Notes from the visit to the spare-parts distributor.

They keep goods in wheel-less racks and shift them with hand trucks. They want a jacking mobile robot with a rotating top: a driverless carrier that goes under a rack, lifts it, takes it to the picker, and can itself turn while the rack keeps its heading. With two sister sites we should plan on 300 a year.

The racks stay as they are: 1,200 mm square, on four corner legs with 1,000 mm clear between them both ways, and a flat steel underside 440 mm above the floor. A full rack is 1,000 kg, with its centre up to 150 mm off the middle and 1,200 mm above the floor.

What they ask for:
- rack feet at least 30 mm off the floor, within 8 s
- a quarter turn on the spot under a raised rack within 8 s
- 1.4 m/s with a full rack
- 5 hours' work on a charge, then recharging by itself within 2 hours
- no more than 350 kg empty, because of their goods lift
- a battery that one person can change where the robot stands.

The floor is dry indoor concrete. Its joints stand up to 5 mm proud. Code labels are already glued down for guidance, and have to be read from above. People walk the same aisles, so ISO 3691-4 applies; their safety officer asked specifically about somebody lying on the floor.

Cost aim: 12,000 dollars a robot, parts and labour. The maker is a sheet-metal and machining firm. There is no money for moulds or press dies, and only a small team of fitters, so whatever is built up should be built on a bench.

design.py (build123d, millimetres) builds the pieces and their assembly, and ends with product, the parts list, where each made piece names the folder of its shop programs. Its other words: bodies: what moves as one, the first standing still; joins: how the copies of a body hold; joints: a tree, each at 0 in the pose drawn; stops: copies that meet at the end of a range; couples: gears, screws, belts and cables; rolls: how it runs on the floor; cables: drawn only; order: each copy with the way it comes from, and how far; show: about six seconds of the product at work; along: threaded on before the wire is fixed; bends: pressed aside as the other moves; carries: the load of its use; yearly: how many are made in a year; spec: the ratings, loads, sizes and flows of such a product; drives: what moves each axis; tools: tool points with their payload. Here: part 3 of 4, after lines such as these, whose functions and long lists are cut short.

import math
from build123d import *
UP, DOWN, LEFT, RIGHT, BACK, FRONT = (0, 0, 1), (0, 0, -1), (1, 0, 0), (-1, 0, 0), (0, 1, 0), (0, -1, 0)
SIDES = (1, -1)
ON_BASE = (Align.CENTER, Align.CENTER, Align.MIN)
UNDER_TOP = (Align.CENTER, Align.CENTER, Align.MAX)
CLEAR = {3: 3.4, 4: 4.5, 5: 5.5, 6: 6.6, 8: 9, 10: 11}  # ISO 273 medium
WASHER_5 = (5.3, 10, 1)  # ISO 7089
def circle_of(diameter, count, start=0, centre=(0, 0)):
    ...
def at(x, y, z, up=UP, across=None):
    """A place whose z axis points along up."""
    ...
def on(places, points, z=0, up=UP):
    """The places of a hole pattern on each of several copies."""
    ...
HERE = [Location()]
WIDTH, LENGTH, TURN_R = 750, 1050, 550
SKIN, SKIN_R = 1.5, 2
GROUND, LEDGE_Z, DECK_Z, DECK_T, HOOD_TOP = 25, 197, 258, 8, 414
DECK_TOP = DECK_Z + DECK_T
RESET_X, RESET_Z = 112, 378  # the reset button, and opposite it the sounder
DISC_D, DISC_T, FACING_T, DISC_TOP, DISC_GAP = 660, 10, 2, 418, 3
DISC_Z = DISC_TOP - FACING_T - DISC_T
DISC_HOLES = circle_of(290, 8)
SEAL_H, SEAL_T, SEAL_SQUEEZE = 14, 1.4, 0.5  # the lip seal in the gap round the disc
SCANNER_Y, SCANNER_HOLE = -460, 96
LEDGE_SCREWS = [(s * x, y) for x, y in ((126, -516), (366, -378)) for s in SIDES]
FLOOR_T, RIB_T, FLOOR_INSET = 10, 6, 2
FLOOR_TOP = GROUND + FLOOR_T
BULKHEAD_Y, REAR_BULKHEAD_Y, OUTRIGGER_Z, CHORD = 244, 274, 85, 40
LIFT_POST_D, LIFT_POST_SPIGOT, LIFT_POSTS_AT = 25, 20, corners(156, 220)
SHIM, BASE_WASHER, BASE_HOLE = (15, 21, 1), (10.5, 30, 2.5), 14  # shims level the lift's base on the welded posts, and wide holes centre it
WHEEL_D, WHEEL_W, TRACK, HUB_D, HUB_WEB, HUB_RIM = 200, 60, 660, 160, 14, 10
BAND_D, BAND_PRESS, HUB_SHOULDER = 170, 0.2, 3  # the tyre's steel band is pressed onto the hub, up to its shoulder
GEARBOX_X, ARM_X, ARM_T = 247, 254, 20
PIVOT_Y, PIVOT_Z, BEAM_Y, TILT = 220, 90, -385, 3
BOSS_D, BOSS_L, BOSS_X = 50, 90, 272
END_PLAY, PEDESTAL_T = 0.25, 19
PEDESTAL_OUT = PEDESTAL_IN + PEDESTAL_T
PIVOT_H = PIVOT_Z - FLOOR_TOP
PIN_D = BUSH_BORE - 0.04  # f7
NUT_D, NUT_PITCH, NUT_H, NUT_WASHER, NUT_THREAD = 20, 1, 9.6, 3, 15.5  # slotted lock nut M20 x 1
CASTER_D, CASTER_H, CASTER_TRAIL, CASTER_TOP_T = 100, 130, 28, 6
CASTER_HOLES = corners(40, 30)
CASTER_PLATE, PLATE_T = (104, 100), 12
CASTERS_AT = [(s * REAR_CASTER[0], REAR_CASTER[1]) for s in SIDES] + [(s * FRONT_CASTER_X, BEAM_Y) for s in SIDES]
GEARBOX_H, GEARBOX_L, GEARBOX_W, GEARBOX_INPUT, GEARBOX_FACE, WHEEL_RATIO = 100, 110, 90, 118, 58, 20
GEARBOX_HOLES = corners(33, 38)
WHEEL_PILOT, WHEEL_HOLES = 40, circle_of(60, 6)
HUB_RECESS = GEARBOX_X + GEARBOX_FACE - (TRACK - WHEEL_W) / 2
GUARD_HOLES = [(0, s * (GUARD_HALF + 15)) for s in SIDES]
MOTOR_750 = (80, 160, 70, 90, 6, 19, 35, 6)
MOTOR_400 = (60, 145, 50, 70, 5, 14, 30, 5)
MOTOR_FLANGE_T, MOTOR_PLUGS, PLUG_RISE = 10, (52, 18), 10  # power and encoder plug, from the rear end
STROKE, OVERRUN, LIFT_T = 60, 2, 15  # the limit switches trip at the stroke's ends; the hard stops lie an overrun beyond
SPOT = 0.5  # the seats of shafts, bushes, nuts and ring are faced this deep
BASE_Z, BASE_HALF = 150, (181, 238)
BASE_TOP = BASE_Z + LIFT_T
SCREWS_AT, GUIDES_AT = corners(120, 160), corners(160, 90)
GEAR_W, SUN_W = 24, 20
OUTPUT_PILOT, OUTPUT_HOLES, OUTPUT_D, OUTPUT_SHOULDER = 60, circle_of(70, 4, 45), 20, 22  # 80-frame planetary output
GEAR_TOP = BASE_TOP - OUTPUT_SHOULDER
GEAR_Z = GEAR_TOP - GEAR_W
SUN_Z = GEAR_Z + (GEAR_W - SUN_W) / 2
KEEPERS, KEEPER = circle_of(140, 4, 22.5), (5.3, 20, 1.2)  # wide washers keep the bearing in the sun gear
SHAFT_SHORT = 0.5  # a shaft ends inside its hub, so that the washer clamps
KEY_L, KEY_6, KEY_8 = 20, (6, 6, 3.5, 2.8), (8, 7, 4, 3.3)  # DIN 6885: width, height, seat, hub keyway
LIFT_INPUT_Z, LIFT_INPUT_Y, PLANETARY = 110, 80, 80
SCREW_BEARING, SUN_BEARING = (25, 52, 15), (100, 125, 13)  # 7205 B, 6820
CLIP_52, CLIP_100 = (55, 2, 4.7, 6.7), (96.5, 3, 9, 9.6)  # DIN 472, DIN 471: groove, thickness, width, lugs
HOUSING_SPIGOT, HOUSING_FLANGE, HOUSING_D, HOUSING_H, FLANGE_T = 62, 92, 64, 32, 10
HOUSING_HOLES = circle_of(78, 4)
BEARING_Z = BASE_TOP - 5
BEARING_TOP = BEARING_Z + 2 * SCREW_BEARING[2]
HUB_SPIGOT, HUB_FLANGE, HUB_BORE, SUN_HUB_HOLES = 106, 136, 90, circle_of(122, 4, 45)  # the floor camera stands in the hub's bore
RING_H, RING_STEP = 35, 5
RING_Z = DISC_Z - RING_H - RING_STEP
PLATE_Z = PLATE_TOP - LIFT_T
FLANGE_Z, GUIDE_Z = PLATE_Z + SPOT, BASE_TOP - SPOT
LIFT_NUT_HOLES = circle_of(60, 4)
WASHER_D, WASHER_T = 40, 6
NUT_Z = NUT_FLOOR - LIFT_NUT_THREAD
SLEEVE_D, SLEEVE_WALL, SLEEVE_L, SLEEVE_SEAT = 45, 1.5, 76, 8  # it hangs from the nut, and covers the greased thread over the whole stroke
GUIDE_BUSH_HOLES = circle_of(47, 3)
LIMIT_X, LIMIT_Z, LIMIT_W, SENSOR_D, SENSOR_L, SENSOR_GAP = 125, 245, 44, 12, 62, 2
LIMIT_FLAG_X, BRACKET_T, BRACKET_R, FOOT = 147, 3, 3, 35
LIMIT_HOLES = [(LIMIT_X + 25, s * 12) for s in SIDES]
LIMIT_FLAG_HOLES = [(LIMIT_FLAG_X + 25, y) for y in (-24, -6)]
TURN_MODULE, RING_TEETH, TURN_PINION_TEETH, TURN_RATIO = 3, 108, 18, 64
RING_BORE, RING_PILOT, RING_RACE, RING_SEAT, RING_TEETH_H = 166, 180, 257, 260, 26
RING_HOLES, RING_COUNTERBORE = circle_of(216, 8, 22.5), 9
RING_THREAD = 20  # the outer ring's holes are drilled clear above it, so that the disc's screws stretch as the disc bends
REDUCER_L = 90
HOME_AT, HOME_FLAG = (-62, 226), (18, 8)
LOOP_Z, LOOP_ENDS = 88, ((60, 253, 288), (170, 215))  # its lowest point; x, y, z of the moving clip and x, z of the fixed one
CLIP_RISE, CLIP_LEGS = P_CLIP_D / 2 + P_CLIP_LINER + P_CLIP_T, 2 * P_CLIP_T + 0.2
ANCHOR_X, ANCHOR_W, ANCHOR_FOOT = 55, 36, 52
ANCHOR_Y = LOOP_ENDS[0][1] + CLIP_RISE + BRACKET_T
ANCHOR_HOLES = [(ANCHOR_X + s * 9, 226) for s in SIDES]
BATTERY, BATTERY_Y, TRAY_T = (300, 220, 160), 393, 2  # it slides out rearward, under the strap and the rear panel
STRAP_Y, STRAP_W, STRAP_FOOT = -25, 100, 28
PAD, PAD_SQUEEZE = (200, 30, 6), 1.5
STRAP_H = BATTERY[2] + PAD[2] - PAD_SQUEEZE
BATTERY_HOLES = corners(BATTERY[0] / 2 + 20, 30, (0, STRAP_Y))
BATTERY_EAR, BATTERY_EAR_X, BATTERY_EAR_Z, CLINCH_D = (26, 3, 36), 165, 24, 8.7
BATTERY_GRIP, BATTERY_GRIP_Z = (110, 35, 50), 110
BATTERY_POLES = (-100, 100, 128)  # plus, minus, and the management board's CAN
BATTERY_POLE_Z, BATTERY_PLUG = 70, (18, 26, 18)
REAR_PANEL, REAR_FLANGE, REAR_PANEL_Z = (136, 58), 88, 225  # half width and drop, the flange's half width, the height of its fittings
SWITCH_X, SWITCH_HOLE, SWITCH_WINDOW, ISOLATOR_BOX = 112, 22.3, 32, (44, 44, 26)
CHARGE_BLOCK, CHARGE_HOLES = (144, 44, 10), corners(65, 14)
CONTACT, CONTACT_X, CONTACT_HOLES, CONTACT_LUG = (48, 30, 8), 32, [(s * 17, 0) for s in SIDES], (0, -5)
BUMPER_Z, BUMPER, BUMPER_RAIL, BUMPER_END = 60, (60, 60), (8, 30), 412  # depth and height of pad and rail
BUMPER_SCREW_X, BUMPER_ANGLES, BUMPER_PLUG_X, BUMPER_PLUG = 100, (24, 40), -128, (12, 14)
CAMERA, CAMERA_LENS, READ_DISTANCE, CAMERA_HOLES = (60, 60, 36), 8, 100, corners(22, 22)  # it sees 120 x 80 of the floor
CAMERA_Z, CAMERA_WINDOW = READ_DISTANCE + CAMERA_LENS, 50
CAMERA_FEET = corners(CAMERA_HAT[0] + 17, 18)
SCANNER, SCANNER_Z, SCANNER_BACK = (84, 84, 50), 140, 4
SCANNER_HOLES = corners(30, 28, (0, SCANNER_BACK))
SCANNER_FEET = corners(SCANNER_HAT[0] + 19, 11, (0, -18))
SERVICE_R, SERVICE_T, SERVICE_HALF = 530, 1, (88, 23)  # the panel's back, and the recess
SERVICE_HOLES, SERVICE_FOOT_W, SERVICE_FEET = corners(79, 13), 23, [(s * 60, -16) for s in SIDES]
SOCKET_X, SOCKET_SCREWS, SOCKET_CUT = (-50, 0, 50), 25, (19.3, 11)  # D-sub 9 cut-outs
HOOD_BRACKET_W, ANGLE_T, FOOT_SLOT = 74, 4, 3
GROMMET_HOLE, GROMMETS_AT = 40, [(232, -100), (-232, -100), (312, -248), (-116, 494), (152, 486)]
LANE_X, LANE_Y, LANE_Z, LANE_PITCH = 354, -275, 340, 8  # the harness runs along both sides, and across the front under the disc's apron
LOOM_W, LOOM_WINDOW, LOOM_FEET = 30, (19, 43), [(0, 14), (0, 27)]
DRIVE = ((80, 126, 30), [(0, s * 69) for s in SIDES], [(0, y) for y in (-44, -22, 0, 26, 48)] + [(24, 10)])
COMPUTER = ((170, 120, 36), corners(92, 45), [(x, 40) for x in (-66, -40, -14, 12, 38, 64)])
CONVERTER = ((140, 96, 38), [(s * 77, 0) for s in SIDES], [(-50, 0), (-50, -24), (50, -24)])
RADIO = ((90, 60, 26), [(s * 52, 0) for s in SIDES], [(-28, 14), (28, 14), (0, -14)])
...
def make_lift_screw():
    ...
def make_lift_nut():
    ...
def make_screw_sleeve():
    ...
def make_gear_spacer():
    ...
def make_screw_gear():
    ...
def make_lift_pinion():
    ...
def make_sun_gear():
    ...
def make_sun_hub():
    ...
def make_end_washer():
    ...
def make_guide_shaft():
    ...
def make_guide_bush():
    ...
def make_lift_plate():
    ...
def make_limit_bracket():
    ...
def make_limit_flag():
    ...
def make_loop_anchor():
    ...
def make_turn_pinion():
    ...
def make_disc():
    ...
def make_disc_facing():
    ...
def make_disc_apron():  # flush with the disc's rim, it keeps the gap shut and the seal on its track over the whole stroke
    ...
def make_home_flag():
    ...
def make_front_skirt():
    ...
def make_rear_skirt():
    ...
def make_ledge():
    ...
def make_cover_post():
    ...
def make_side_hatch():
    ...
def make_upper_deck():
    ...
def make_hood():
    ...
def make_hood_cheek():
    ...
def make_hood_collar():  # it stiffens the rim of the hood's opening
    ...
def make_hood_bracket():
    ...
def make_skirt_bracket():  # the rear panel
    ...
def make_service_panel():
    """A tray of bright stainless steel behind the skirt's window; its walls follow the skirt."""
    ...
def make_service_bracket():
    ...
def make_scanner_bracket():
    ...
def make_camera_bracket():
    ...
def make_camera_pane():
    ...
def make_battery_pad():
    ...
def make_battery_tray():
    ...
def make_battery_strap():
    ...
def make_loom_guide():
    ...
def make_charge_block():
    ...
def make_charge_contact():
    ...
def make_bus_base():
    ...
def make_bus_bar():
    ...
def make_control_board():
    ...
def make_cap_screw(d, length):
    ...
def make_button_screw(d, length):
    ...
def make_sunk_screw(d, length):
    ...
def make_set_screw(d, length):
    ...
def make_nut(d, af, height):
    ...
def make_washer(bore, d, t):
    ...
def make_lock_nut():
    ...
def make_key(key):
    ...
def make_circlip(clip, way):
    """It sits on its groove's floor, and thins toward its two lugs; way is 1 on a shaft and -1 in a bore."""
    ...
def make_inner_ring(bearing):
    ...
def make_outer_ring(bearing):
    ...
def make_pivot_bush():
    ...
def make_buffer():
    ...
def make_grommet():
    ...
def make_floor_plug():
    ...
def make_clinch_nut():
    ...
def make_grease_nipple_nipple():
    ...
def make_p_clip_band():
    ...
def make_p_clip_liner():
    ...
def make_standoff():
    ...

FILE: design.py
def make_cable_lug():
    with BuildPart() as part:
        revolve(band(6.4, 13, 0, LUG_T), Axis.Z)
        with Locations((0, 10, 0)):
            Box(8, 10, LUG_T, align=ON_BASE)
        with Locations((0, LUG_BARREL, 0)):
            Cylinder(4.5, LUG_H, align=ON_BASE)  # the crimped barrel stands upright
    return part.part


# ---- Bought units

def make_caster_top():
    with BuildPart() as part:
        with BuildSketch():
            RectangleRounded(100, 80, 8)
        extrude(amount=-CASTER_TOP_T)
        revolve(turned([(20, -22), (20, -14), (66, -14, 1), (66, -CASTER_TOP_T)]), Axis.Z)
        holes(CASTER_HOLES, CLEAR[8])
    return part.part


def make_caster_fork():
    axle = (CASTER_TRAIL, CASTER_D / 2 - CASTER_H)
    with BuildPart() as part:
        revolve(turned([(68, -26), (68, -14, 1)]), Axis.Z)
        for side in SIDES:
            extrude(Plane.YZ.offset(side * 29) * outline((-18, -22), (axle[0] - 10, axle[1] - 14, 8), (axle[0] + 16, axle[1] - 10, 8), (26, -22)), 2, dir=LEFT, both=True)
        with Locations(at(0, *axle, LEFT)):
            Cylinder(12 / 2, 65)
        holes([(0, 0)], 20.1, -14, 8.1)
    return part.part


def make_caster_wheels():
    tread = [(CASTER_D, 2, 2), (CASTER_D, 26, 2), (CASTER_D - 20, 26), (CASTER_D - 20, 24), (24, 24), (24, 26.8)]
    with BuildPart() as part:
        revolve(turned([(p[0], -p[1], *p[2:]) for p in tread[::-1]] + [(24, -2), (24, 2)] + tread, [(12.1, -26.8), (12.1, 26.8)]), Axis.Z)
    return part.part


def make_tyre_band():
    with BuildPart() as part:
        revolve(turned([(BAND_D, 0), (BAND_D, WHEEL_W)], [(HUB_D, 0, 1), (HUB_D, WHEEL_W, 1)]), Axis.Z)
    return part.part


def make_tyre():
    with BuildPart() as part:
        revolve(turned([(WHEEL_D, 1, 2), (WHEEL_D, WHEEL_W - 1, 2)], [(BAND_D, 1), (BAND_D, WHEEL_W - 1)]), Axis.Z)
    return part.part


def servo_motor(motor):
    """Case of a servo with its brake and encoder: the flange is at z = 0 and the shaft points along z."""
    flange, length, pilot, circle, bolt, shaft = motor[:6]
    with BuildPart() as part:
        with BuildSketch():
            RectangleRounded(flange, flange, 6)
        extrude(amount=-length)
        holes(circle_of(circle, 4, 45), CLEAR[bolt])
        with Locations(*[(*p, -MOTOR_FLANGE_T) for p in circle_of(circle + 12, 4, 45)]):
            Box(3 * bolt + 4, 3 * bolt + 4, length, align=UNDER_TOP, mode=Mode.SUBTRACT)
        for z in (0.58 * length, 0.8 * length):  # seams between stator, brake and encoder cap
            with BuildSketch(Plane.XY.offset(-z)):
                Rectangle(2 * flange, 2 * flange)
                Rectangle(flange - 2, flange - 2, mode=Mode.SUBTRACT)
            extrude(amount=1, mode=Mode.SUBTRACT)
        Cylinder(pilot / 2 - 0.02, 3, align=ON_BASE)
        for x, z in zip((-9, 9), MOTOR_PLUGS):
            with Locations((x, flange / 2 + PLUG_RISE - 1, z - length)):
                Box(16, 2 * PLUG_RISE, 24)
        holes([(0, 0)], shaft + 0.1, 3, 3 + length / 2)
        holes([(0, 0)], flange / 2 + 0.1, -14.9, length / 2 - 14.9)
    return part.part


def servo_shaft(motor):
    length, shaft, out, key = motor[1], *motor[5:]
    with BuildPart() as part:
        revolve(turned([(motor[0] / 2, -length / 2 + 0.1), (motor[0] / 2, -15), (shaft, -15), (shaft, out, 0.5)]), Axis.Z)
        with Locations((0, shaft / 2, out - 14)):
            Box(key, 0.8 * key, 20)
    return part.part


def make_servo_750():
    return servo_motor(MOTOR_750)


def make_servo_750_shaft():
    return servo_shaft(MOTOR_750)


def make_servo_400():
    return servo_motor(MOTOR_400)


def make_servo_400_shaft():
    return servo_shaft(MOTOR_400)


INPUT_D, INPUT_STEM, OUTPUT_STEM = 34, 16, 25


def motor_seat(place, motor, reach):
    """A gearbox's pilot and tapped holes for its motor, and the room for the input shaft."""
    with Locations(place):
        Cylinder(motor[2] / 2, 4, align=ON_BASE, mode=Mode.SUBTRACT)
        Cylinder(INPUT_D / 2 - 3, 5, align=ON_BASE, mode=Mode.SUBTRACT)
        with Locations((0, 0, 4.9)):
            Cylinder(INPUT_D / 2 + 0.05, motor[6] + 0.2, align=ON_BASE, mode=Mode.SUBTRACT)
        Cylinder(INPUT_STEM / 2 + 0.05, reach, align=ON_BASE, mode=Mode.SUBTRACT)
        with Locations(*circle_of(motor[3], 4, 45)):
            Cylinder(motor[4] / 2, 14, align=ON_BASE, mode=Mode.SUBTRACT)


def input_shaft(motor, reach):
    """The keyed sleeve that takes the motor's shaft, with the first pinion's stem."""
    shaft, out, key = motor[5:]
    with BuildPart() as part:
        revolve(turned([(INPUT_D, 5), (INPUT_D, out + 5), (INPUT_STEM, out + 5), (INPUT_STEM, reach, 2)]), Axis.Z)
        holes([(0, 0)], shaft + 0.02, out + 1, out)
        with Locations((0, shaft / 2, 0)):
            Box(key + 0.04, key, out + 1, align=ON_BASE, mode=Mode.SUBTRACT)
    return part.part


def make_wheel_gearbox():
    with BuildPart() as part:
        Box(GEARBOX_H, GEARBOX_L, GEARBOX_W)
        chamfer(part.edges().filter_by(Axis.Z), 5)
        with Locations(at(0, -GEARBOX_INPUT, 0, BACK)):
            Cylinder(70 / 2, GEARBOX_INPUT, align=ON_BASE)
            Box(MOTOR_750[0], MOTOR_750[0], 32, align=ON_BASE)
        motor_seat(at(0, -GEARBOX_INPUT, 0, BACK), MOTOR_750, GEARBOX_INPUT)
        holes([(0, 0)], 50.1, GEARBOX_W / 2, GEARBOX_W - 10)
        with Locations(*[at(s * GEARBOX_H / 2, y, z, (s, 0, 0)) for s in SIDES for z, y in GEARBOX_HOLES]):
            Cylinder(8 / 2, 16, align=UNDER_TOP, mode=Mode.SUBTRACT)
    return part.part


def make_wheel_gearbox_input():
    return input_shaft(MOTOR_750, GEARBOX_INPUT - 26)


def make_wheel_gearbox_output():
    with BuildPart() as part:
        revolve(turned([(50, 10.1 - GEARBOX_W / 2), (50, GEARBOX_W / 2 + 0.5), (80, GEARBOX_W / 2 + 0.5), (80, GEARBOX_FACE, 0.5),
                        (WHEEL_PILOT - 0.04, GEARBOX_FACE), (WHEEL_PILOT - 0.04, GEARBOX_FACE + 10, 1)]), Axis.Z)
        holes(WHEEL_HOLES, 8, GEARBOX_FACE, 12.5)
    return part.part


def make_lift_gearbox():
    with BuildPart() as part:
        revolve(turned([(OUTPUT_PILOT - 0.04, -3, 0.5), (OUTPUT_PILOT - 0.04, 0), (PLANETARY, 0), (PLANETARY, LIFT_INPUT_Z)]), Axis.Z)
        with Locations((0, 0, LIFT_INPUT_Z)):
            Box(PLANETARY, PLANETARY, PLANETARY)
        with Locations(at(0, LIFT_INPUT_Y, LIFT_INPUT_Z, FRONT)):
            Cylinder(70 / 2, LIFT_INPUT_Y, align=ON_BASE)
            Box(MOTOR_750[0], MOTOR_750[0], 30, align=ON_BASE)
        motor_seat(at(0, LIFT_INPUT_Y, LIFT_INPUT_Z, FRONT), MOTOR_750, LIFT_INPUT_Y)
        holes([(0, 0)], OUTPUT_STEM + 0.1, -3, LIFT_INPUT_Z + 13.1, DOWN)
        holes(OUTPUT_HOLES, 6, 0, 14, DOWN)
    return part.part


def make_lift_gearbox_input():
    return input_shaft(MOTOR_750, LIFT_INPUT_Y - OUTPUT_STEM / 2 - 1)


def planetary_output(inside):
    end = OUTPUT_SHOULDER + GEAR_W - SHAFT_SHORT
    with BuildPart() as part:
        revolve(turned([(OUTPUT_STEM, -inside), (OUTPUT_STEM, OUTPUT_SHOULDER), (OUTPUT_D - 0.02, OUTPUT_SHOULDER), (OUTPUT_D - 0.02, end, 0.5)]), Axis.Z)
        extrude(keyseat(OUTPUT_D, KEY_6, OUTPUT_SHOULDER + GEAR_W / 2 - SHAFT_SHORT), KEY_6[1], mode=Mode.SUBTRACT)
        holes([(0, 0)], 8, end, 19)
    return part.part


def make_lift_gearbox_output():
    return planetary_output(LIFT_INPUT_Z + 10)


def make_turn_reducer():
    with BuildPart() as part:
        revolve(turned([(PLANETARY, 24 - REDUCER_L, 2), (PLANETARY, 0), (OUTPUT_PILOT - 0.04, 0), (OUTPUT_PILOT - 0.04, 3, 0.5)]), Axis.Z)
        with Locations((0, 0, -REDUCER_L)):
            Box(MOTOR_400[0], MOTOR_400[0], 24, align=ON_BASE)
        motor_seat(at(0, 0, -REDUCER_L), MOTOR_400, REDUCER_L)
        holes([(0, 0)], OUTPUT_STEM + 0.1, 3, 33.1)
        holes(OUTPUT_HOLES, 6, 0, 14)
    return part.part


def make_turn_reducer_input():
    return input_shaft(MOTOR_400, REDUCER_L - 16)


def make_turn_reducer_output():
    with BuildPart() as part:
        add(planetary_output(30))
        holes([(0, 0)], INPUT_STEM + 0.2, -30, 15, DOWN)  # the planet carrier surrounds the sun pinion
    return part.part


def race(d):
    """The four-point raceway between the slewing ring's halves."""
    return [(d, RING_STEP), (d, 14), (d + 8, 20), (d, 26), (d, RING_H)]

def make_slewing_inner():
    with BuildPart() as part:
        revolve(turned([(RING_PILOT - 0.02, -4, 1), (RING_PILOT - 0.02, 0), (RING_RACE, 0), *race(RING_RACE)[1:]], [(RING_BORE, -4), (RING_BORE, RING_H, 1)]), Axis.Z)
        holes(RING_HOLES, CLEAR[8])
        holes(RING_HOLES, 15, RING_H, RING_COUNTERBORE)
    return part.part


def make_slewing_outer():
    top = RING_H + RING_STEP
    with BuildPart() as part:
        extrude(Plane.XY.offset(RING_STEP) * gear(TURN_MODULE, RING_TEETH), RING_TEETH_H)
        with Locations((0, 0, RING_STEP)):
            Cylinder(TURN_MODULE * (RING_TEETH - 4) / 2, RING_H, align=ON_BASE)
        revolve(turned([*race(RING_RACE + 0.1)[:-1], (RING_RACE + 0.1, top)]), Axis.Z, mode=Mode.SUBTRACT)
        holes(DISC_HOLES, 8)
        holes(DISC_HOLES, CLEAR[8], top, RING_H - RING_THREAD)
    return part.part


def make_proximity_switch():
    with BuildPart() as part:
        revolve(turned([(8, -SENSOR_L - 10, 1), (8, -SENSOR_L), (SENSOR_D, -SENSOR_L), (SENSOR_D, 0, 0.5)]), Axis.Z)
    return part.part


def make_battery():
    with BuildPart() as part:
        Box(*BATTERY, align=ON_BASE)
        fillet(part.edges(), 5)
        with Locations(*[(0, s * (BATTERY[1] - BATTERY_GRIP[1]) / 2, BATTERY_GRIP_Z) for s in SIDES]):  # a sunk handle in each end
            Box(*BATTERY_GRIP, mode=Mode.SUBTRACT)
        with Locations(*[at(0, s * (BATTERY[1] / 2 - 7), BATTERY_GRIP_Z + 8, LEFT) for s in SIDES]):
            Cylinder(6, BATTERY_GRIP[0])
        with Locations((0, BATTERY[1] / 2, TRAY_T)):  # a strip across the rear face ends in two ears
            Box(2 * BATTERY_EAR_X + BATTERY_EAR[0], *BATTERY_EAR[1:], align=(Align.CENTER, Align.MIN, Align.MIN))
        with Locations(*[Pos(0, 0, -TRAY_T) * ear for ear in BATTERY_EARS]):
            Hole(CLEAR[6] / 2)
        with Locations(*[at(x, BATTERY[1] / 2, BATTERY_POLE_Z, BACK) for x in BATTERY_POLES]):
            Box(*BATTERY_PLUG, align=ON_BASE)  # keyed, shrouded plugs, whose cables leave upright
    return part.part


def make_floor_camera():
    with BuildPart() as part:
        Box(*CAMERA, align=ON_BASE)
        fillet(part.edges().filter_by(Axis.Z), 6)
        Cylinder(10, CAMERA_LENS, align=UNDER_TOP)
        with PolarLocations(21, 8):  # its lamps
            Cylinder(2.5, 2, align=UNDER_TOP)
        Cylinder(8, CAMERA[2] + 14, align=ON_BASE)
        holes(CAMERA_HOLES, 4, 0, 9, DOWN)
    return part.part


def cased(box, fins=0):
    """A unit on a foot plate with ears, with its plugs on the lid."""
    (x, y, z), fixings, plugs = box
    with BuildPart() as part:
        with BuildSketch():
            RectangleRounded(max(x, 2 * abs(fixings[0][0]) + 12), max(y, 2 * abs(fixings[0][1]) + 12), 4)
        extrude(amount=EAR_T)
        with BuildSketch():
            RectangleRounded(x, y, 4)
        extrude(amount=z)
        with Locations(*[(*p, z) for p in plugs]):
            Box(PLUG[0], PLUG[0], PLUG[1], align=ON_BASE)
        if fins:
            with Locations(*[(0, 8 * k + 10 - y / 2, z) for k in range(fins)]):
                Box(x, 4, 10, align=UNDER_TOP, mode=Mode.SUBTRACT)
        holes(fixings, CLEAR[4])
    return part.part


def make_servo_drive():
    return cased(DRIVE)


def make_computer():
    return cased(COMPUTER, fins=10)


def make_converter():
    return cased(CONVERTER)


def make_radio():
    return cased(RADIO)


def make_inertial_unit():
    return cased(INERTIAL)


def make_fuse_holder():
    return cased(FUSE)


def make_contactor():
    return cased(CONTACTOR)


def make_safety_controller():
    return cased(SAFETY)


def make_charge_relay():
    return cased(CHARGE_RELAY)


def make_disc_seal():
    """A strip that is glued into the hood's collar; its lip wipes disc and apron, and sheds water outward."""
    outer, lip = DISC_D / 2 + DISC_GAP, DISC_D / 2 - SEAL_SQUEEZE
    with BuildPart() as part:
        with BuildSketch(Plane.XZ):
            Polygon((outer, -SEAL_H), (outer, -0.8), (lip, -0.2), (lip, -0.2 - SEAL_T), (outer - SEAL_T, -3), (outer - SEAL_T, -SEAL_H), align=None)
        revolve(axis=Axis.Z)
    return part.part


def round_the_tail(inner, outer):
    """A strip that follows the rear skirt, between two distances from it."""
    with BuildSketch(Plane.XY.offset(BUMPER_Z)) as sketch:
        add(plan(-outer, corner=0))
        add(plan(-inner, corner=0), mode=Mode.SUBTRACT)
        with Locations((0, BUMPER_END)):
            Rectangle(WIDTH, LENGTH, align=(Align.CENTER, Align.MIN), mode=Mode.INTERSECT)
    return sketch.sketch


def make_bumper_rail():
    with BuildPart() as part:
        extrude(round_the_tail(0, BUMPER_RAIL[0]), BUMPER_RAIL[1] / 2, both=True)
        with Locations(*BUMPER_HOLES):
            Cylinder(5 / 2, 2 * BUMPER_RAIL[0] + 1, mode=Mode.SUBTRACT)
        with Locations(BUMPER_SOCKET):  # an angled plug, whose cable leaves upright
            Cylinder(BUMPER_PLUG[0] / 2, BUMPER_PLUG[1], align=ON_BASE)
    return part.part


def make_bumper():
    with BuildPart() as part:
        extrude(round_the_tail(BUMPER_RAIL[0], BUMPER[0]), BUMPER[1] / 2, both=True)
    return part.part


def make_sounder():
    with BuildPart() as part:
        revolve(turned([(16, -40), (16, -17), (22, -17), (22, 0), (29, 0), (29, 12, 2)]), Axis.Z)
        holes(circle_of(14, 6), 3, 12, 4)
    return part.part


def make_release_key():
    with BuildPart() as part:
        revolve(turned([(18, STOP_COLLAR_H - STOP_TRAVEL - 1), (18, STOP_COLLAR_H + 1, 0.5)]), Axis.Z)
        with BuildSketch(Plane.YZ):
            add(outline(*mirrored((4, STOP_COLLAR_H), (4, 16), (11, 16, 4), (11, 36, 7))))
        extrude(amount=1, both=True)
    return part.part


def make_antenna():
    with BuildPart() as part:
        revolve(turned([(12, -14, 0.5), (12, 0), (40, 0), (38, 12, 4)]), Axis.Z)
    return part.part


def make_isolator():
    with BuildPart() as part:
        revolve(turned([(22, -ANGLE_T), (22, 7)]), Axis.Z)
        with Locations((0, 0, -ANGLE_T)):
            Box(*ISOLATOR_BOX, align=UNDER_TOP)
        revolve(turned([(16.1, -10.05), (16.1, -5.95), (10.1, -5.95), (10.1, 7)]), Axis.Z, mode=Mode.SUBTRACT)
    return part.part


def make_isolator_knob():
    with BuildPart() as part:
        revolve(turned([(16, -10), (16, -6), (10, -6), (10, 7), (21, 7), (21, 11, 1)]), Axis.Z)
        with BuildSketch(Plane.XY.offset(11)):
            SlotOverall(21, 7, rotation=90)
        extrude(amount=12)
    return part.part


# ---- Bought units on the outside

STOP_COLLAR, STOP_COLLAR_H, STOP_HEAD, STOP_HEAD_H, STOP_RISE, STOP_TRAVEL, STOP_BARREL, STOP_DEEP = 26, 7, 30, 15, 27, 4, 11, 47
STOP_CARRIER = 6


def make_scanner():
    with BuildPart() as part:
        with Locations((0, SCANNER_BACK, 0)):
            Box(*SCANNER, align=ON_BASE)
        fillet(part.edges().filter_by(Axis.Z), 10)
        revolve(turned([(76, SCANNER[2]), (76, 54), (68, 54), (86, 102), (86, 110, 3)]), Axis.Z)  # the optics' hood widens upward
        with Locations(*[at(s * 14, SCANNER_BACK + SCANNER[1] / 2, 38, BACK) for s in SIDES]):
            Cylinder(7, 10, align=ON_BASE)
        holes(SCANNER_HOLES, 5, 0, 10, DOWN)
    return part.part


def make_stop_body():
    with BuildPart() as part:
        revolve(turned([(22, -STOP_BARREL - STOP_CARRIER), (22, 0), (STOP_COLLAR, 0), (STOP_COLLAR, STOP_COLLAR_H, 1)]), Axis.Z)
        holes([(0, 0)], 18.3, STOP_COLLAR_H, STOP_TRAVEL + 1)
    return part.part


def make_stop_head():
    with BuildPart() as part:
        with Locations((0, 0, STOP_RISE)):
            Cylinder(STOP_HEAD / 2, STOP_HEAD_H, align=UNDER_TOP)
        fillet(part.edges().group_by(Axis.Z)[-1], STOP_HEAD_H / 2)
        fillet(part.edges().group_by(Axis.Z)[0], 1.5)
        with Locations((0, 0, STOP_COLLAR_H - 1)):
            Cylinder(18 / 2, STOP_RISE - STOP_COLLAR_H - 2, align=ON_BASE)
    return part.part


def make_stop_nut():
    with BuildPart() as part:
        revolve(band(22, 29, 0, 6), Axis.Z)
        holes(circle_of(29, 12), 2.9)
    return part.part


def make_stop_contacts():
    with BuildPart() as part:
        with Locations((0, 0, -STOP_BARREL)):
            Box(STOP_HEAD, STOP_HEAD, STOP_CARRIER + 3, align=UNDER_TOP)
            with GridLocations(10, 0, 2, 1):
                Box(9.7, 38, STOP_DEEP - STOP_BARREL, align=UNDER_TOP)
        holes([(0, 0)], 22, -STOP_BARREL, STOP_CARRIER + 1)
    return part.part


def make_power_button():
    with BuildPart() as part:
        revolve(turned([(12, -20), (12, -14), (25, -14), (25, 0), (29, 0), (29, 4, 2)]), Axis.Z)
        revolve(band(13, 19, 3, 4), Axis.Z, mode=Mode.SUBTRACT)  # the lit ring round the touch face
    return part.part


def service_socket(mouth):
    with BuildPart() as part:
        with BuildSketch():
            RectangleRounded(SOCKET_SCREWS + 6, 12.5, 1)
        extrude(amount=-6)
        with BuildSketch(Plane.XY.offset(-14)):
            RectangleRounded(SOCKET_CUT[0] - 0.6, SOCKET_CUT[1] - 0.6, 2)
        extrude(amount=14 + SERVICE_T + 2)
        with Locations((0, 0, SERVICE_T + 2)):
            Box(*mouth, 8, align=UNDER_TOP, mode=Mode.SUBTRACT)
        holes([(s * SOCKET_SCREWS / 2, 0) for s in SIDES], 3)
    return part.part


def make_serial_socket():
    return service_socket((14, 6))


def make_usb_socket():
    return service_socket((12.5, 5.1))


# ---- Screws: standard, size, length and places. Those in metal take medium threadlocker; the terminals have spring washers

SCREWS = {
    "Pedestal screw": ("ISO4762", 10, 25, PEDESTAL_SCREWS),
    "Pin set screw": ("ISO4026", 8, 12, [p * at(0, PIVOT_H + PIN_D / 2 + 12, PEDESTAL_T / 2, BACK) for p in PEDESTALS]),
    "Caster screw": ("ISO4762", 8, 16, on(CASTERS, CASTER_HOLES, -CASTER_TOP_T, DOWN)),
    "Gearbox screw": ("ISO4762", 8, 25, on(GEARBOX_PLATES, GEARBOX_HOLES, PLATE_T)),
    "Wheel screw": ("ISO4762", 8, 25, on(WHEELS, WHEEL_HOLES, HUB_RECESS + HUB_WEB)),
    "Motor screw": ("ISO4762", 6, 20, on(MOTORS, circle_of(MOTOR_750[3], 4, 45), -MOTOR_FLANGE_T, DOWN)),
    "Turn motor screw": ("ISO4762", 5, 20, on([TURN_MOTOR], circle_of(MOTOR_400[3], 4, 45), -MOTOR_FLANGE_T, DOWN)),
    "Output screw": ("ISO7380", 6, 25, on([LIFT_GEARBOX], OUTPUT_HOLES, -LIFT_T, DOWN) + on([TURN_REDUCER], OUTPUT_HOLES, LIFT_T)),
    "Housing screw": ("ISO4762", 6, 20, on(HOUSINGS, HOUSING_HOLES, FLANGE_T) + on(HERE, SUN_HUB_HOLES, BASE_TOP + FLANGE_T)),
    "End screw": ("ISO10642", 8, 20, [w * Pos(0, 0, WASHER_T) for w in END_WASHERS]),
    "Lift nut screw": ("ISO4762", 6, 25, on(LIFT_NUTS, LIFT_NUT_HOLES, LIFT_T - SPOT)),
    "Guide bush screw": ("ISO4762", 5, 25, on(GUIDE_BUSHES, GUIDE_BUSH_HOLES, LIFT_T - SPOT)),
    "Ring screw": ("ISO4762", 8, 40, on(HERE, RING_HOLES, RING_Z + RING_H - RING_COUNTERBORE)),
    "Keeper screw": ("ISO7380", 5, 10, on(HERE, KEEPERS, SUN_Z - KEEPER[2], DOWN)),
    "Limit screw": ("ISO4762", 5, 12, on(HERE, LIMIT_HOLES, BASE_TOP + BRACKET_T) + on(HERE, LIMIT_FLAG_HOLES + ANCHOR_HOLES, PLATE_Z - BRACKET_T, DOWN)),
    "Clip screw": ("ISO4762", 5, 8, on(CLIP_HOLES, [(0, 0)], CLIP_LEGS + WASHER_5[2])),
    "Lift base screw": ("ISO4762", 10, 35, on(HERE, LIFT_POSTS_AT, BASE_TOP + BASE_WASHER[2])),
    "Disc screw": ("ISO10642", 8, 40, on(HERE, DISC_HOLES, DISC_Z + DISC_T)),
    "Guard screw": ("ISO7380", 5, 10, on(GUARDS, GUARD_HOLES, SKIN)),
    "Bracket screw": ("ISO4762", 5, 10, on(HERE, CAMERA_FEET, FLOOR_TOP + BRACKET_T) + on([SCANNER_FOOT], SCANNER_FEET, BRACKET_T)
                      + on([SERVICE_FOOT], SERVICE_FEET, BRACKET_T)),
    "Angle screw": ("ISO4762", 5, 12, on(ANGLE_WASHERS, [(0, 0)], WASHER_5[2])),
    "Camera screw": ("ISO4762", 4, 10, on(HERE, CAMERA_HOLES, CAMERA_Z - BRACKET_T, DOWN)),
    "Scanner screw": ("ISO4762", 5, 10, on([SCANNER_FOOT], SCANNER_HOLES, SCANNER_Z - FLOOR_TOP - BRACKET_T, DOWN)),
    "Service screw": ("ISO7380", 3, 6, on([SERVICE_PANEL], SOCKET_HOLES + SERVICE_HOLES, SERVICE_T)),
    "Battery screw": ("ISO4762", 6, 12, on([BATTERY_BAY], BATTERY_HOLES, 2 * TRAY_T) + [BATTERY_BAY * ear * Pos(0, 0, BATTERY_EAR[1]) for ear in BATTERY_EARS]),
    "Deck screw": ("ISO4762", 4, 12, on(HERE, DECK_HOLES, DECK_TOP)),
    "Box screw": ("ISO4762", 4, 10, BOX_SCREWS),
    "Loom screw": ("ISO4762", 4, 10, on(LOOM_GUIDES, LOOM_FEET, BRACKET_T)),
    "Bus base screw": ("ISO4762", 5, 25, on([BUS_AT], BUS_BASE_HOLES, BUS_BASE[2])),
    "Bus bar screw": ("ISO4762", 4, 16, on(BUS_BARS, BUS_FIXINGS, BUS_BAR[2])),
    "Terminal screw": ("ISO4762", 6, 10, on(LUGS, [(0, 0)], 2 * LUG_T)),
    "Board screw": ("ISO7380", 3, 6, on([BOARD_AT], BOARD_HOLES, BOARD_RISE + BOARD[2])),
    "Contact screw": ("ISO10642", 4, 16, on(CONTACTS, CONTACT_HOLES, CONTACT[2])),
    "Charge block screw": ("ISO7380", 4, 12, on([CHARGER], CHARGE_HOLES, -ANGLE_T, DOWN)),
    "Bumper screw": ("ISO7380", 5, 8, on(BUMPER_HOLES, [(0, 0)], SKIN)),
    "Ledge screw": ("ISO7380", 4, 10, on(HERE, LEDGE_SCREWS, LEDGE_Z)),
    "Cover screw": ("ISO7380", 4, 10, COVER_SCREWS),
    "Skirt screw": ("ISO7380", 4, 6, SKIRT_SCREWS),
    "Hood screw": ("ISO7380", 4, 6, HOOD_SCREWS),
}
SCREW_SHAPES = {"ISO4762": make_cap_screw, "ISO7380": make_button_screw, "ISO10642": make_sunk_screw, "ISO4026": make_set_screw}
BEARINGS = [j * Pos(0, 0, BEARING_Z + k * SCREW_BEARING[2]) for j in JACKS for k in range(2)]


def placed(places, piece):
    return [place * piece for place in places]


def screws(name):
    standard, d, length, places = SCREWS[name]
    return placed(places, SCREW_SHAPES[standard](d, length))


if __name__ == "__main__":
    assembly = Compound(children=[
        at(0, 0, GROUND) * make_floor_plate(),  # Floor plate-1
        *placed(WEBS, make_web()),  # Web
        at(0, -BULKHEAD_Y, 0, FRONT) * make_front_bulkhead(),  # Front bulkhead-1
        at(0, REAR_BULKHEAD_Y + RIB_T, 0, FRONT) * make_rear_bulkhead(),  # Rear bulkhead-1
        *placed(NOSE_RIBS, make_nose_rib()),  # Nose rib
        *placed(TUBES, make_cross_tube()),  # Cross tube
        *placed(SIDE_POSTS, make_side_post()),  # Side post
        *placed(on(HERE, LIFT_POSTS_AT, FLOOR_TOP), make_lift_post()),  # Lift post
        *placed(on(HERE, BUFFERS_AT, FLOOR_TOP), make_buffer()),  # Buffer
        *placed(on(HERE, SCREWS_AT, FLOOR_TOP), make_floor_plug()),  # Floor plug
        *placed(PEDESTALS, make_pedestal()),  # Pedestal
        *placed([p * Pos(0, 0, -PEDESTAL_OUT) for p in PIVOTS], make_pivot_pin()),  # Pivot pin
        *placed(PIVOTS, make_pivot_boss()),  # Pivot boss
        *placed([p * at(0, 0, s * BOSS_L / 2, (0, 0, s)) for p in PIVOTS for s in SIDES], make_pivot_bush()),  # Pivot bush
        *placed(LOCK_WASHERS, make_washer(21, 37, NUT_WASHER)),  # Lock nut washer
        *placed([w * Pos(0, 0, NUT_WASHER) for w in LOCK_WASHERS], make_lock_nut()),  # Lock nut
        *placed([at(s * ARM_X - ARM_T / 2, 0, 0, LEFT) for s in SIDES], make_rocker_arm()),  # Rocker arm
        at(0, BEAM_Y + ARM_T / 2, 0, FRONT) * make_caster_beam(),  # Caster beam-1
        *placed(GEARBOX_PLATES, make_gearbox_plate()),  # Gearbox plate
        *placed(CASTERS, make_caster_plate()),  # Caster plate
        *placed(CASTERS, make_caster_top()),  # Caster top
        *placed(CASTERS, make_caster_fork()),  # Caster fork
        *placed([at(x, y + CASTER_TRAIL, CASTER_D / 2, LEFT) for x, y in CASTERS_AT], make_caster_wheels()),  # Caster wheels
        *placed(GEARBOXES, make_wheel_gearbox()),  # Wheel gearbox
        *placed(MOTORS[:2], make_wheel_gearbox_input()),  # Wheel gearbox input
        *placed(GEARBOXES, make_wheel_gearbox_output()),  # Wheel gearbox output
        *placed(MOTORS, make_servo_750()),  # Large servo
        *placed(MOTORS, make_servo_750_shaft()),  # Large servo shaft
        *placed(WHEELS, make_wheel_hub()),  # Wheel hub
        *placed(WHEELS, make_tyre_band()),  # Tyre band
        *placed(WHEELS, make_tyre()),  # Tyre
        *placed(GUARDS, make_wheel_guard()),  # Wheel guard
        *placed(on(HERE, LIFT_POSTS_AT, BASE_Z - SHIM[2]), make_washer(*SHIM)),  # Base shim
        at(0, 0, BASE_Z) * make_lift_base(),  # Lift base-1
        *placed(on(HERE, LIFT_POSTS_AT, BASE_TOP), make_washer(*BASE_WASHER)),  # Base washer
        *placed(HOUSINGS, make_bearing_housing()),  # Bearing housing
        *placed(BEARINGS, make_outer_ring(SCREW_BEARING)),  # Screw bearing outer ring
        *placed(BEARINGS, make_inner_ring(SCREW_BEARING)),  # Screw bearing inner ring
        *placed(on(HERE, SCREWS_AT, BEARING_TOP), make_circlip(CLIP_52, -1)),  # Housing circlip
        *placed([j * Pos(0, 0, BEARING_TOP) for j in JACKS], make_lift_screw()),  # Lift screw
        *placed([j * Pos(0, 0, GEAR_TOP) for j in JACKS], make_gear_spacer()),  # Gear spacer
        *placed([j * key_place(SCREW_BEARING[0], KEY_8, GEAR_Z + GEAR_W / 2 + SHAFT_SHORT) for j in JACKS], make_key(KEY_8)),  # Gear key
        *placed([j * Pos(0, 0, GEAR_Z) for j in JACKS], make_screw_gear()),  # Screw gear
        at(0, 0, BASE_TOP) * make_sun_hub(),  # Sun hub-1
        at(0, 0, SUN_Z) * make_inner_ring(SUN_BEARING),  # Sun bearing inner ring-1
        at(0, 0, SUN_Z) * make_outer_ring(SUN_BEARING),  # Sun bearing outer ring-1
        at(0, 0, SUN_Z - CLIP_100[1]) * make_circlip(CLIP_100, 1),  # Hub circlip-1
        *placed(on(HERE, KEEPERS, SUN_Z, DOWN), make_washer(*KEEPER)),  # Keeper washer
        at(0, 0, SUN_Z) * make_sun_gear(),  # Sun gear-1
        LIFT_GEARBOX * make_lift_gearbox(),  # Lift gearbox-1
        MOTORS[2] * make_lift_gearbox_input(),  # Lift gearbox input-1
        OUTPUTS[0] * make_lift_gearbox_output(),  # Lift gearbox output-1
        OUTPUTS[0] * Pos(0, 0, OUTPUT_SHOULDER) * make_lift_pinion(),  # Lift pinion-1
        *placed([o * key_place(OUTPUT_D, KEY_6, OUTPUT_SHOULDER + GEAR_W / 2 - SHAFT_SHORT) for o in OUTPUTS], make_key(KEY_6)),  # Pinion key
        *placed(END_WASHERS, make_end_washer()),  # End washer
        *placed(on(HERE, GUIDES_AT, GUIDE_Z), make_guide_shaft()),  # Guide shaft
        *placed(GUIDE_BUSHES, make_guide_bush()),  # Guide bush
        *placed(LIFT_NUTS, make_lift_nut()),  # Lift nut
        *placed(on(HERE, SCREWS_AT, NUT_Z + SLEEVE_SEAT), make_screw_sleeve()),  # Screw sleeve
        *placed(NIPPLES, make_grease_nipple_nipple()),  # Grease nipple
        at(0, 0, PLATE_Z) * make_lift_plate(),  # Lift plate-1
        at(ANCHOR_X, ANCHOR_Y, PLATE_Z) * make_loop_anchor(),  # Loop anchor-1
        *placed(LOOP_CLIPS, make_p_clip_band()),  # Cable clip
        *placed(LOOP_CLIPS, make_p_clip_liner()),  # Clip liner
        *placed(on(CLIP_HOLES, [(0, 0)], CLIP_LEGS), make_washer(*WASHER_5)),  # Clip washer
        *placed(ANGLE_WASHERS, make_washer(*WASHER_5)),  # Angle washer
        at(LIMIT_X, 0, BASE_TOP) * make_limit_bracket(),  # Limit bracket-1
        at(LIMIT_FLAG_X, 0, PLATE_Z) * make_limit_flag(),  # Limit flag-1
        *placed(SENSORS, make_proximity_switch()),  # Proximity switch
        *placed(SENSOR_NUTS, make_nut(SENSOR_D, 17, 4)),  # Switch nut
        at(0, 0, RING_Z) * make_slewing_inner(),  # Slewing inner ring-1
        at(0, 0, RING_Z) * make_slewing_outer(),  # Slewing outer ring-1
        TURN_REDUCER * make_turn_reducer(),  # Turn reducer-1
        TURN_MOTOR * make_turn_reducer_input(),  # Turn reducer input-1
        OUTPUTS[1] * make_turn_reducer_output(),  # Turn reducer output-1
        TURN_MOTOR * make_servo_400(),  # Small servo-1
        TURN_MOTOR * make_servo_400_shaft(),  # Small servo shaft-1
        OUTPUTS[1] * Pos(0, 0, OUTPUT_SHOULDER) * make_turn_pinion(),  # Turn pinion-1
        at(0, 0, DISC_Z) * make_disc(),  # Disc-1
        at(0, 0, DISC_Z + DISC_T) * make_disc_facing(),  # Disc facing-1
        at(0, 0, DISC_Z) * make_disc_apron(),  # Disc apron-1
        at(*HOME_AT, DISC_Z, DOWN) * make_home_flag(),  # Home flag-1
        at(0, 0, FLOOR_TOP) * make_camera_pane(),  # Camera pane-1

        at(0, 0, FLOOR_TOP) * make_camera_bracket(),  # Camera bracket-1
        at(0, 0, CAMERA_Z) * make_floor_camera(),  # Floor camera-1
        SCANNER_FOOT * make_scanner_bracket(),  # Scanner bracket-1
        at(0, SCANNER_Y, SCANNER_Z) * make_scanner(),  # Scanner-1
        SERVICE_FOOT * make_service_bracket(),  # Service bracket-1
        SERVICE_PANEL * make_service_panel(),  # Service panel-1
        *placed([SERVICE_PANEL * Pos(x, 0, 0) for x in SOCKET_X[::2]], make_serial_socket()),  # Serial socket
        SERVICE_PANEL * make_usb_socket(),  # USB socket-1
        BATTERY_BAY * make_battery_tray(),  # Battery tray-1
        BATTERY_BAY * Pos(0, 0, TRAY_T) * make_battery(),  # Battery-1
        *placed([BATTERY_BAY * ear * at(0, 0, -TRAY_T, DOWN) for ear in BATTERY_EARS], make_clinch_nut()),  # Tray nut
        BATTERY_BAY * Pos(0, STRAP_Y, TRAY_T) * make_battery_strap(),  # Battery strap-1
        BATTERY_BAY * Pos(0, STRAP_Y - PAD[1], TRAY_T + STRAP_H) * make_battery_pad(),  # Battery pad-1
        *placed(on(HERE, LEDGE_SCREWS, FLOOR_TOP), make_cover_post()),  # Cover post
        Location() * make_front_skirt(),  # Front skirt-1
        at(0, 0, LEDGE_Z - SKIN) * make_ledge(),  # Ledge-1
        POWER_BUTTON * make_power_button(),  # Power button-1
        POWER_BUTTON * at(0, 0, -SKIN, DOWN) * make_nut(25, 28, 4),  # Power button nut-1
        Rot(0, 0, 180) * make_rear_skirt(),  # Rear skirt-1
        Location() * make_bumper_rail(),  # Bumper rail-1
        Location() * make_bumper(),  # Bumper-1
        *placed([at(s * (WIDTH / 2 - SKIN), 0, 0, (s, 0, 0), (0, s, 0)) for s in SIDES], make_side_hatch()),  # Side hatch
        CHARGER * make_charge_block(),  # Charge block-1
        *placed(CONTACTS, make_charge_contact()),  # Charge contact
        ISOLATOR * make_isolator(),  # Isolator-1
        ISOLATOR * make_isolator_knob(),  # Isolator knob-1
        ISOLATOR * make_stop_nut(),  # Isolator nut-1
        RELEASE * make_stop_body(),  # Release switch-1
        RELEASE * make_release_key(),  # Release switch key-1
        RELEASE * at(0, 0, -ANGLE_T, DOWN) * make_stop_nut(),  # Release switch nut-1
        RELEASE * make_stop_contacts(),  # Release switch contacts-1
        at(0, 0, DECK_Z) * make_upper_deck(),  # Upper deck-1
        *placed(on(HERE, GROMMETS_AT, DECK_TOP), make_grommet()),  # Grommet
        *placed(DRIVES, make_servo_drive()),  # Servo drive
        COMPUTER_AT * make_computer(),  # Computer-1
        INERTIAL_AT * make_inertial_unit(),  # Inertial unit-1
        RADIO_AT * make_radio(),  # Radio-1
        CONVERTER_AT * make_converter(),  # Converter-1
        FUSE_AT * make_fuse_holder(),  # Main fuse-1
        CONTACTOR_AT * make_contactor(),  # Contactor-1
        CHARGE_RELAY_AT * make_charge_relay(),  # Charge relay-1
        SAFETY_AT * make_safety_controller(),  # Safety controller-1
        BUS_AT * make_bus_base(),  # Bus base-1
        *placed(BUS_BARS, make_bus_bar()),  # Bus bar
        *placed(LUGS, make_cable_lug()),  # Cable lug
        *placed(on(LUGS, [(0, 0)], LUG_T), make_washer(6.4, 14, LUG_T)),  # Spring washer
        *placed(on([BOARD_AT], BOARD_HOLES), make_standoff()),  # Standoff
        BOARD_AT * Pos(0, 0, BOARD_RISE) * make_control_board(),  # Control board-1
        *placed(LOOM_GUIDES, make_loom_guide()),  # Loom guide
        *placed(HOOD_BRACKETS, make_hood_bracket()),  # Hood bracket
        SKIRT_BRACKET * make_skirt_bracket(),  # Skirt bracket-1
        at(0, 0, HOOD_TOP) * make_hood(),  # Hood-1
        at(0, 0, HOOD_TOP - SKIN) * make_hood_collar(),  # Hood collar-1
        at(0, 0, HOOD_TOP) * make_disc_seal(),  # Disc seal-1
        *placed(CHEEKS, make_hood_cheek()),  # Hood cheek
        *placed(STOPS, make_stop_body()),  # Stop button body
        *placed(STOPS, make_stop_head()),  # Stop button head
        *placed([s * at(0, 0, -SKIN, DOWN) for s in STOPS], make_stop_nut()),  # Stop button nut
        *placed(STOPS, make_stop_contacts()),  # Stop button contacts
        RESET * make_power_button(),  # Reset button-1
        RESET * at(0, 0, -SKIN, DOWN) * make_nut(25, 28, 4),  # Reset button nut-1
        SOUNDER * make_sounder(),  # Sounder-1
        SOUNDER * at(0, 0, -SKIN, DOWN) * make_stop_nut(),  # Sounder nut-1
        *placed(ANTENNAS, make_antenna()),  # Antenna
        *placed([a * at(0, 0, -SKIN, DOWN) for a in ANTENNAS], make_nut(12, 17, 4)),  # Antenna nut
        *screws("Pedestal screw"),  # Pedestal screw
        *screws("Pin set screw"),  # Pin set screw
        *screws("Caster screw"),  # Caster screw
        *screws("Gearbox screw"),  # Gearbox screw
        *screws("Wheel screw"),  # Wheel screw
        *screws("Motor screw"),  # Motor screw
        *screws("Turn motor screw"),  # Turn motor screw
        *screws("Output screw"),  # Output screw
        *screws("Housing screw"),  # Housing screw
        *screws("End screw"),  # End screw
        *screws("Lift nut screw"),  # Lift nut screw
        *screws("Guide bush screw"),  # Guide bush screw
        *screws("Ring screw"),  # Ring screw
        *screws("Keeper screw"),  # Keeper screw
        *screws("Limit screw"),  # Limit screw
        *screws("Clip screw"),  # Clip screw
        *screws("Lift base screw"),  # Lift base screw
        *screws("Disc screw"),  # Disc screw
        *screws("Guard screw"),  # Guard screw
        *screws("Bracket screw"),  # Bracket screw
        *screws("Angle screw"),  # Angle screw
        *screws("Camera screw"),  # Camera screw
        *screws("Scanner screw"),  # Scanner screw
        *screws("Service screw"),  # Service screw
        *screws("Battery screw"),  # Battery screw
        *screws("Deck screw"),  # Deck screw
        *screws("Box screw"),  # Box screw
        *screws("Loom screw"),  # Loom screw
        *screws("Bus base screw"),  # Bus base screw
        *screws("Bus bar screw"),  # Bus bar screw
        *screws("Terminal screw"),  # Terminal screw
        *screws("Board screw"),  # Board screw
        *screws("Contact screw"),  # Contact screw
        *screws("Charge block screw"),  # Charge block screw
        *screws("Bumper screw"),  # Bumper screw
        *screws("Ledge screw"),  # Ledge screw
        *screws("Cover screw"),  # Cover screw
        *screws("Skirt screw"),  # Skirt screw
        *screws("Hood screw"),  # Hood screw
    ])


# ---- Cables

BEND_RADIUS = 3.2  # in cable diameters
RED, BLUE, ORANGE, GREEN, YELLOW, DARK = (f"{colour} rubber" for colour in ("red", "blue", "orange", "green", "yellow", "black"))
RISER_Y, RISER_X = -230, 58  # free ways inside the lift: behind the front bulkhead, and beside the lift's motor
SIGNAL_D, DATA_D, CHARGE_D, CORE_D, MOTOR_D, MAIN_D = 4, 5, 5, 6, 8, 8


def station(body, point, way):
    return [body, [round(v, 2) for v in point], [round(v, 4) for v in way]]


def cable(d, finish, *points, moving=None):
    """A cable with rounded corners. moving: the body that carries its start; its first two corners then hang free as a loop."""
    points = [Vector(*p) for p in points]
    ways = [(b - a).normalized() for a, b in zip(points, points[1:])]
    stations = [(points[0], ways[0])]
    for corner, before, after in zip(points[1:], ways, ways[1:]):
        reach = BEND_RADIUS * d * math.tan(math.radians(before.get_angle(after)) / 2)
        stations += [(corner - before * reach, before), (corner + after * reach, after)]
    stations.append((points[-1], ways[-1]))
    through = [station("chassis", *s) for s in stations]
    if moving:
        through = [station(moving, *s) for s in stations[:3]] + through[4:]
    return {"d": d, "finish": finish, "through": through}


def spot(place, x=0, y=0, z=0):
    return tuple((place * Pos(x, y, z)).position)


def level(z, *points):
    return [(p[0], p[1], z) for p in points]


def down_to(end, z, *via):
    """The rest of a way that runs at height z and drops onto a plug."""
    return [*level(z, *via, end), end]


def over(d, finish, start, end, z, *via):
    return cable(d, finish, start, *down_to(end, z, start, *via))


def plugs(box, place):
    return [spot(place, *p, box[0][2] + PLUG[1]) for p in box[2]]


def on_board(name, x=0):
    return spot(BOARD_AT, BOARD_PLUGS[name][0] + x, BOARD_PLUGS[name][1], BOARD_RISE + BOARD[2] + 7)


def motor_plugs(place, motor, x=0, y=0, z=0):
    """A point on the power plug and one on the encoder plug, from their middles."""
    return [spot(place, side * 9 + x, motor[0] / 2 + PLUG_RISE - 1 + y, along - motor[1] + z) for side, along in zip((-1, 1), MOTOR_PLUGS)]


def lane(side, column, row, *ys):
    """A height and a way in the harness, along one side through ys."""
    return [LANE_Z + (row - 2) * LANE_PITCH, *[(side * (LANE_X + (column - 0.5) * LANE_PITCH), y) for y in ys]]


def front_lane(column, *xs):
    return [(x, LANE_Y - (column - 0.5) * LANE_PITCH) for x in xs]


def through_deck(k, x, y):
    return (GROMMETS_AT[k][0] + x, GROMMETS_AT[k][1] + y)


DRIVE_PLUGS = [dict(zip(("motor", "encoder", "control", "plus", "minus", "safety"), plugs(DRIVE, place))) for place in DRIVES]
PC = dict(zip(("radio", "camera", "scanner", "usb", "can", "supply"), plugs(COMPUTER, COMPUTER_AT)))
SAFE = dict(zip(("drive 4", "drive 2", "drive 1", "drive 3", "rear stop", "bumper", "contactor", "scanner", "front stop", "board"), plugs(SAFETY, SAFETY_AT)))
FUSE_PLUGS, CONTACTOR_PLUGS, CONVERTER_PLUGS, RADIO_PLUGS, RELAY_PLUGS = [
    plugs(*box) for box in ((FUSE, FUSE_AT), (CONTACTOR, CONTACTOR_AT), (CONVERTER, CONVERTER_AT), (RADIO, RADIO_AT), (CHARGE_RELAY, CHARGE_RELAY_AT))]
PLUS, MINUS, STUDS = [[spot(lug, 0, LUG_BARREL, LUG_H) for lug in lugs] for lugs in (PLUS_LUGS, MINUS_LUGS, CONTACT_LUGS)]
POLE_Y = BATTERY_Y + (BATTERY[1] + BATTERY_PLUG[2]) / 2
POLES = [(x, POLE_Y, FLOOR_TOP + TRAY_T + BATTERY_POLE_Z + BATTERY_PLUG[1] / 2) for x in BATTERY_POLES]
ISOLATOR_IN, ISOLATOR_OUT = (-SWITCH_X - ISOLATOR_BOX[0] / 2, POLE_Y, REAR_PANEL_Z), (*through_deck(3, -6, 6), REAR_PANEL_Z + ISOLATOR_BOX[1] / 2)
BUMPER_LEAD, RELEASE_LEAD = (BUMPER_PLUG_X, LENGTH / 2 - 9, BUMPER_Z + BUMPER_PLUG[0] / 2), (SWITCH_X + 10, through_deck(4, 0, -2)[1], REAR_PANEL_Z)
SENSOR_TAILS = [spot(sensor, z=-SENSOR_L - 10) for sensor in SENSORS]
SCANNER_PLUGS = [(s * 14, SCANNER_Y + SCANNER_BACK + SCANNER[1] / 2 + 10, SCANNER_Z + 38) for s in SIDES]
STOP_TAILS = [spot(stop, -5, 0, -STOP_DEEP) for stop in STOPS]
TURN_PLUGS = motor_plugs(TURN_MOTOR, MOTOR_400, y=4, z=12)


def wheel_cables(k):
    x, y = GROMMETS_AT[k]
    ways = zip(motor_plugs(MOTORS[k], MOTOR_750, y=PLUG_RISE), (MOTOR_D, DATA_D), (ORANGE, GREEN), ("motor", "encoder"), (6, -6), (196, 222), (332, 324))
    return [cable(d, finish, start, *level(low, start, (x, y + shift)), *down_to(DRIVE_PLUGS[k][plug], high, (x, y + shift)), moving=f"{('left', 'right')[k]} rocker")
            for start, d, finish, plug, shift, low, high in ways]


def looped(d, finish, start, z, inward, rearward, end, high, *via, duck=0):
    """A highly flexible lead from the lift: over to the moving clip at height z, round the hanging loop, and on from the fixed clip at height high.
    duck: how much lower it leaves the fixed clip, to pass under the disc's apron."""
    moving, fixed = [Vector(spot(clip, z=CLIP_RISE)) + Vector(s * inward, rearward) for s, clip in zip(SIDES, LOOP_CLIPS)]
    span = Vector(fixed.X - moving.X, fixed.Y - moving.Y)
    foot = Vector(moving.X, moving.Y, LOOP_Z + inward)
    bow = [(foot + Vector(0, 0, span.length / 2), DOWN), (foot + span / 2, span.normalized()), (foot + span + Vector(0, 0, span.length / 2), UP)]
    head = cable(d, finish, start, *down_to(tuple(moving), z, start))["through"]
    tail = cable(d, finish, tuple(fixed), *level(high - duck, tuple(fixed)), *down_to(end, high, *via))
    return {**tail, "through": [["lift", *s[1:]] for s in head] + [station("lift", *s) for s in bow] + tail["through"]}


def lift_cables():
    ways = zip(motor_plugs(MOTORS[2], MOTOR_750, x=-8), (MOTOR_D, DATA_D), (ORANGE, GREEN), ("motor", "encoder"), (-250, -225), (332, 328))
    return [cable(d, finish, start, (-205, *start[1:]), *down_to(DRIVE_PLUGS[3][plug], high, (x, start[1] + 20))) for start, d, finish, plug, x, high in ways]


def under_lane(end, z, *via):
    """The rest of a way that passes under the front harness and the disc's apron, and rises onto the computer."""
    foot = (end[0], LANE_Y - 2 * LANE_PITCH)
    return [*level(z, *via, (end[0], LANE_Y + 2 * LANE_PITCH), foot), *down_to(end, LANE_Z - LANE_PITCH, foot)]


def service_cable(k, end, z, *via):
    start, turn = [spot(SERVICE_PANEL, SOCKET_X[k], 0, depth) for depth in (-14, -36)]
    riser = through_deck(2, 8 * (k - 1), 0)
    return cable(DATA_D, DARK, start, turn, *level(172, turn, riser), *down_to(end, z, riser, *via))


def from_below(d, finish, start, end, z, riser, *via, below=()):
    """A lead that rises through a grommet; below: its way there."""
    return cable(d, finish, start, *below, *level((below or [start])[-1][2], riser), *down_to(end, z, riser, *via))


def stop_jumper(side, start):
    """Cores of the rear stop button's cable run on to the reset button and the sounder."""
    end = spot(STOPS[1], side * 10, -11, 12 - STOP_DEEP)
    return cable(3, YELLOW, start, *level(RESET_Z, (start[0], start[1] - 15), (side * 60, end[1])), (side * 30, *end[1:]), end)


CABLES = [
    # The battery's leads hang beside it, so that it slides out once its three plugs are pulled
    cable(MAIN_D, RED, POLES[0], *level(150, POLES[0], (-162, POLE_Y)), (-162, *ISOLATOR_IN[1:]), ISOLATOR_IN),
    cable(MAIN_D, BLUE, POLES[1], *level(150, POLES[1], (158, POLE_Y)), (158, POLE_Y, 200), *level(240, through_deck(4, 4, 6)), *down_to(MINUS[5], 384, through_deck(4, 4, 6))),
    cable(SIGNAL_D, DARK, POLES[2], *level(134, POLES[2], (172, POLE_Y)), (172, POLE_Y, 190), *level(240, through_deck(4, 10, -4)),
          *down_to(on_board("battery"), lane(1, 1, 0)[0], through_deck(4, 10, -4), (290, 445), *lane(1, 1, 0, 385, -385)[1:])),
    # 48 V main leads and the charging circuit
    over(MAIN_D, RED, ISOLATOR_OUT, FUSE_PLUGS[1], 336), over(MAIN_D, RED, FUSE_PLUGS[0], CONTACTOR_PLUGS[0], 362), over(MAIN_D, RED, CONTACTOR_PLUGS[1], PLUS[0], 362),
    from_below(CHARGE_D, BLUE, STUDS[0], MINUS[6], 362, through_deck(4, -1, -11), below=[(STUDS[0][0], 466, STUDS[0][2])]),
    from_below(CHARGE_D, RED, STUDS[1], RELAY_PLUGS[0], 366, through_deck(3, 0, -10), below=[(STUDS[1][0], 484, STUDS[1][2])]),
    over(CHARGE_D, RED, RELAY_PLUGS[1], FUSE_PLUGS[3], 330, (-225, 418)),
    over(CORE_D, RED, PLUS[3], DRIVE_PLUGS[0]["plus"], lane(1, 0, 3)[0], (40, 385), (250, 385), *lane(1, 0, 3, 310, -120)[1:]),
    over(CORE_D, BLUE, MINUS[3], DRIVE_PLUGS[0]["minus"], lane(1, 0, 4)[0], (60, 366), (130, 325), *lane(1, 0, 4, 280, -145)[1:]),
    over(CORE_D, RED, PLUS[2], DRIVE_PLUGS[1]["plus"], lane(-1, 0, 3)[0], (-60, 368), (-250, 368), *lane(-1, 0, 3, 310, -120)[1:]),
    over(CORE_D, BLUE, MINUS[2], DRIVE_PLUGS[1]["minus"], lane(-1, 0, 2)[0], (-60, 336), *lane(-1, 0, 2, 270, -160)[1:]),
    over(CORE_D, RED, PLUS[4], DRIVE_PLUGS[2]["plus"], 332, (140, 315), (330, 250)), over(CORE_D, BLUE, MINUS[4], DRIVE_PLUGS[2]["minus"], 326, (50, 310), (250, 265)),
    over(CORE_D, RED, PLUS[1], DRIVE_PLUGS[3]["plus"], 332, (-150, 305), (-330, 250)), over(CORE_D, BLUE, MINUS[1], DRIVE_PLUGS[3]["minus"], 326, (-70, 305), (-250, 255)),
    # Motors with their brakes, and encoders
    *wheel_cables(0), *wheel_cables(1), *lift_cables(),
    looped(MOTOR_D - 1, ORANGE, TURN_PLUGS[0], 324, 0, -2.8, DRIVE_PLUGS[2]["motor"], 332, (235, 130)),
    looped(DATA_D, GREEN, TURN_PLUGS[1], 336, 2.2, 3, DRIVE_PLUGS[2]["encoder"], 352),
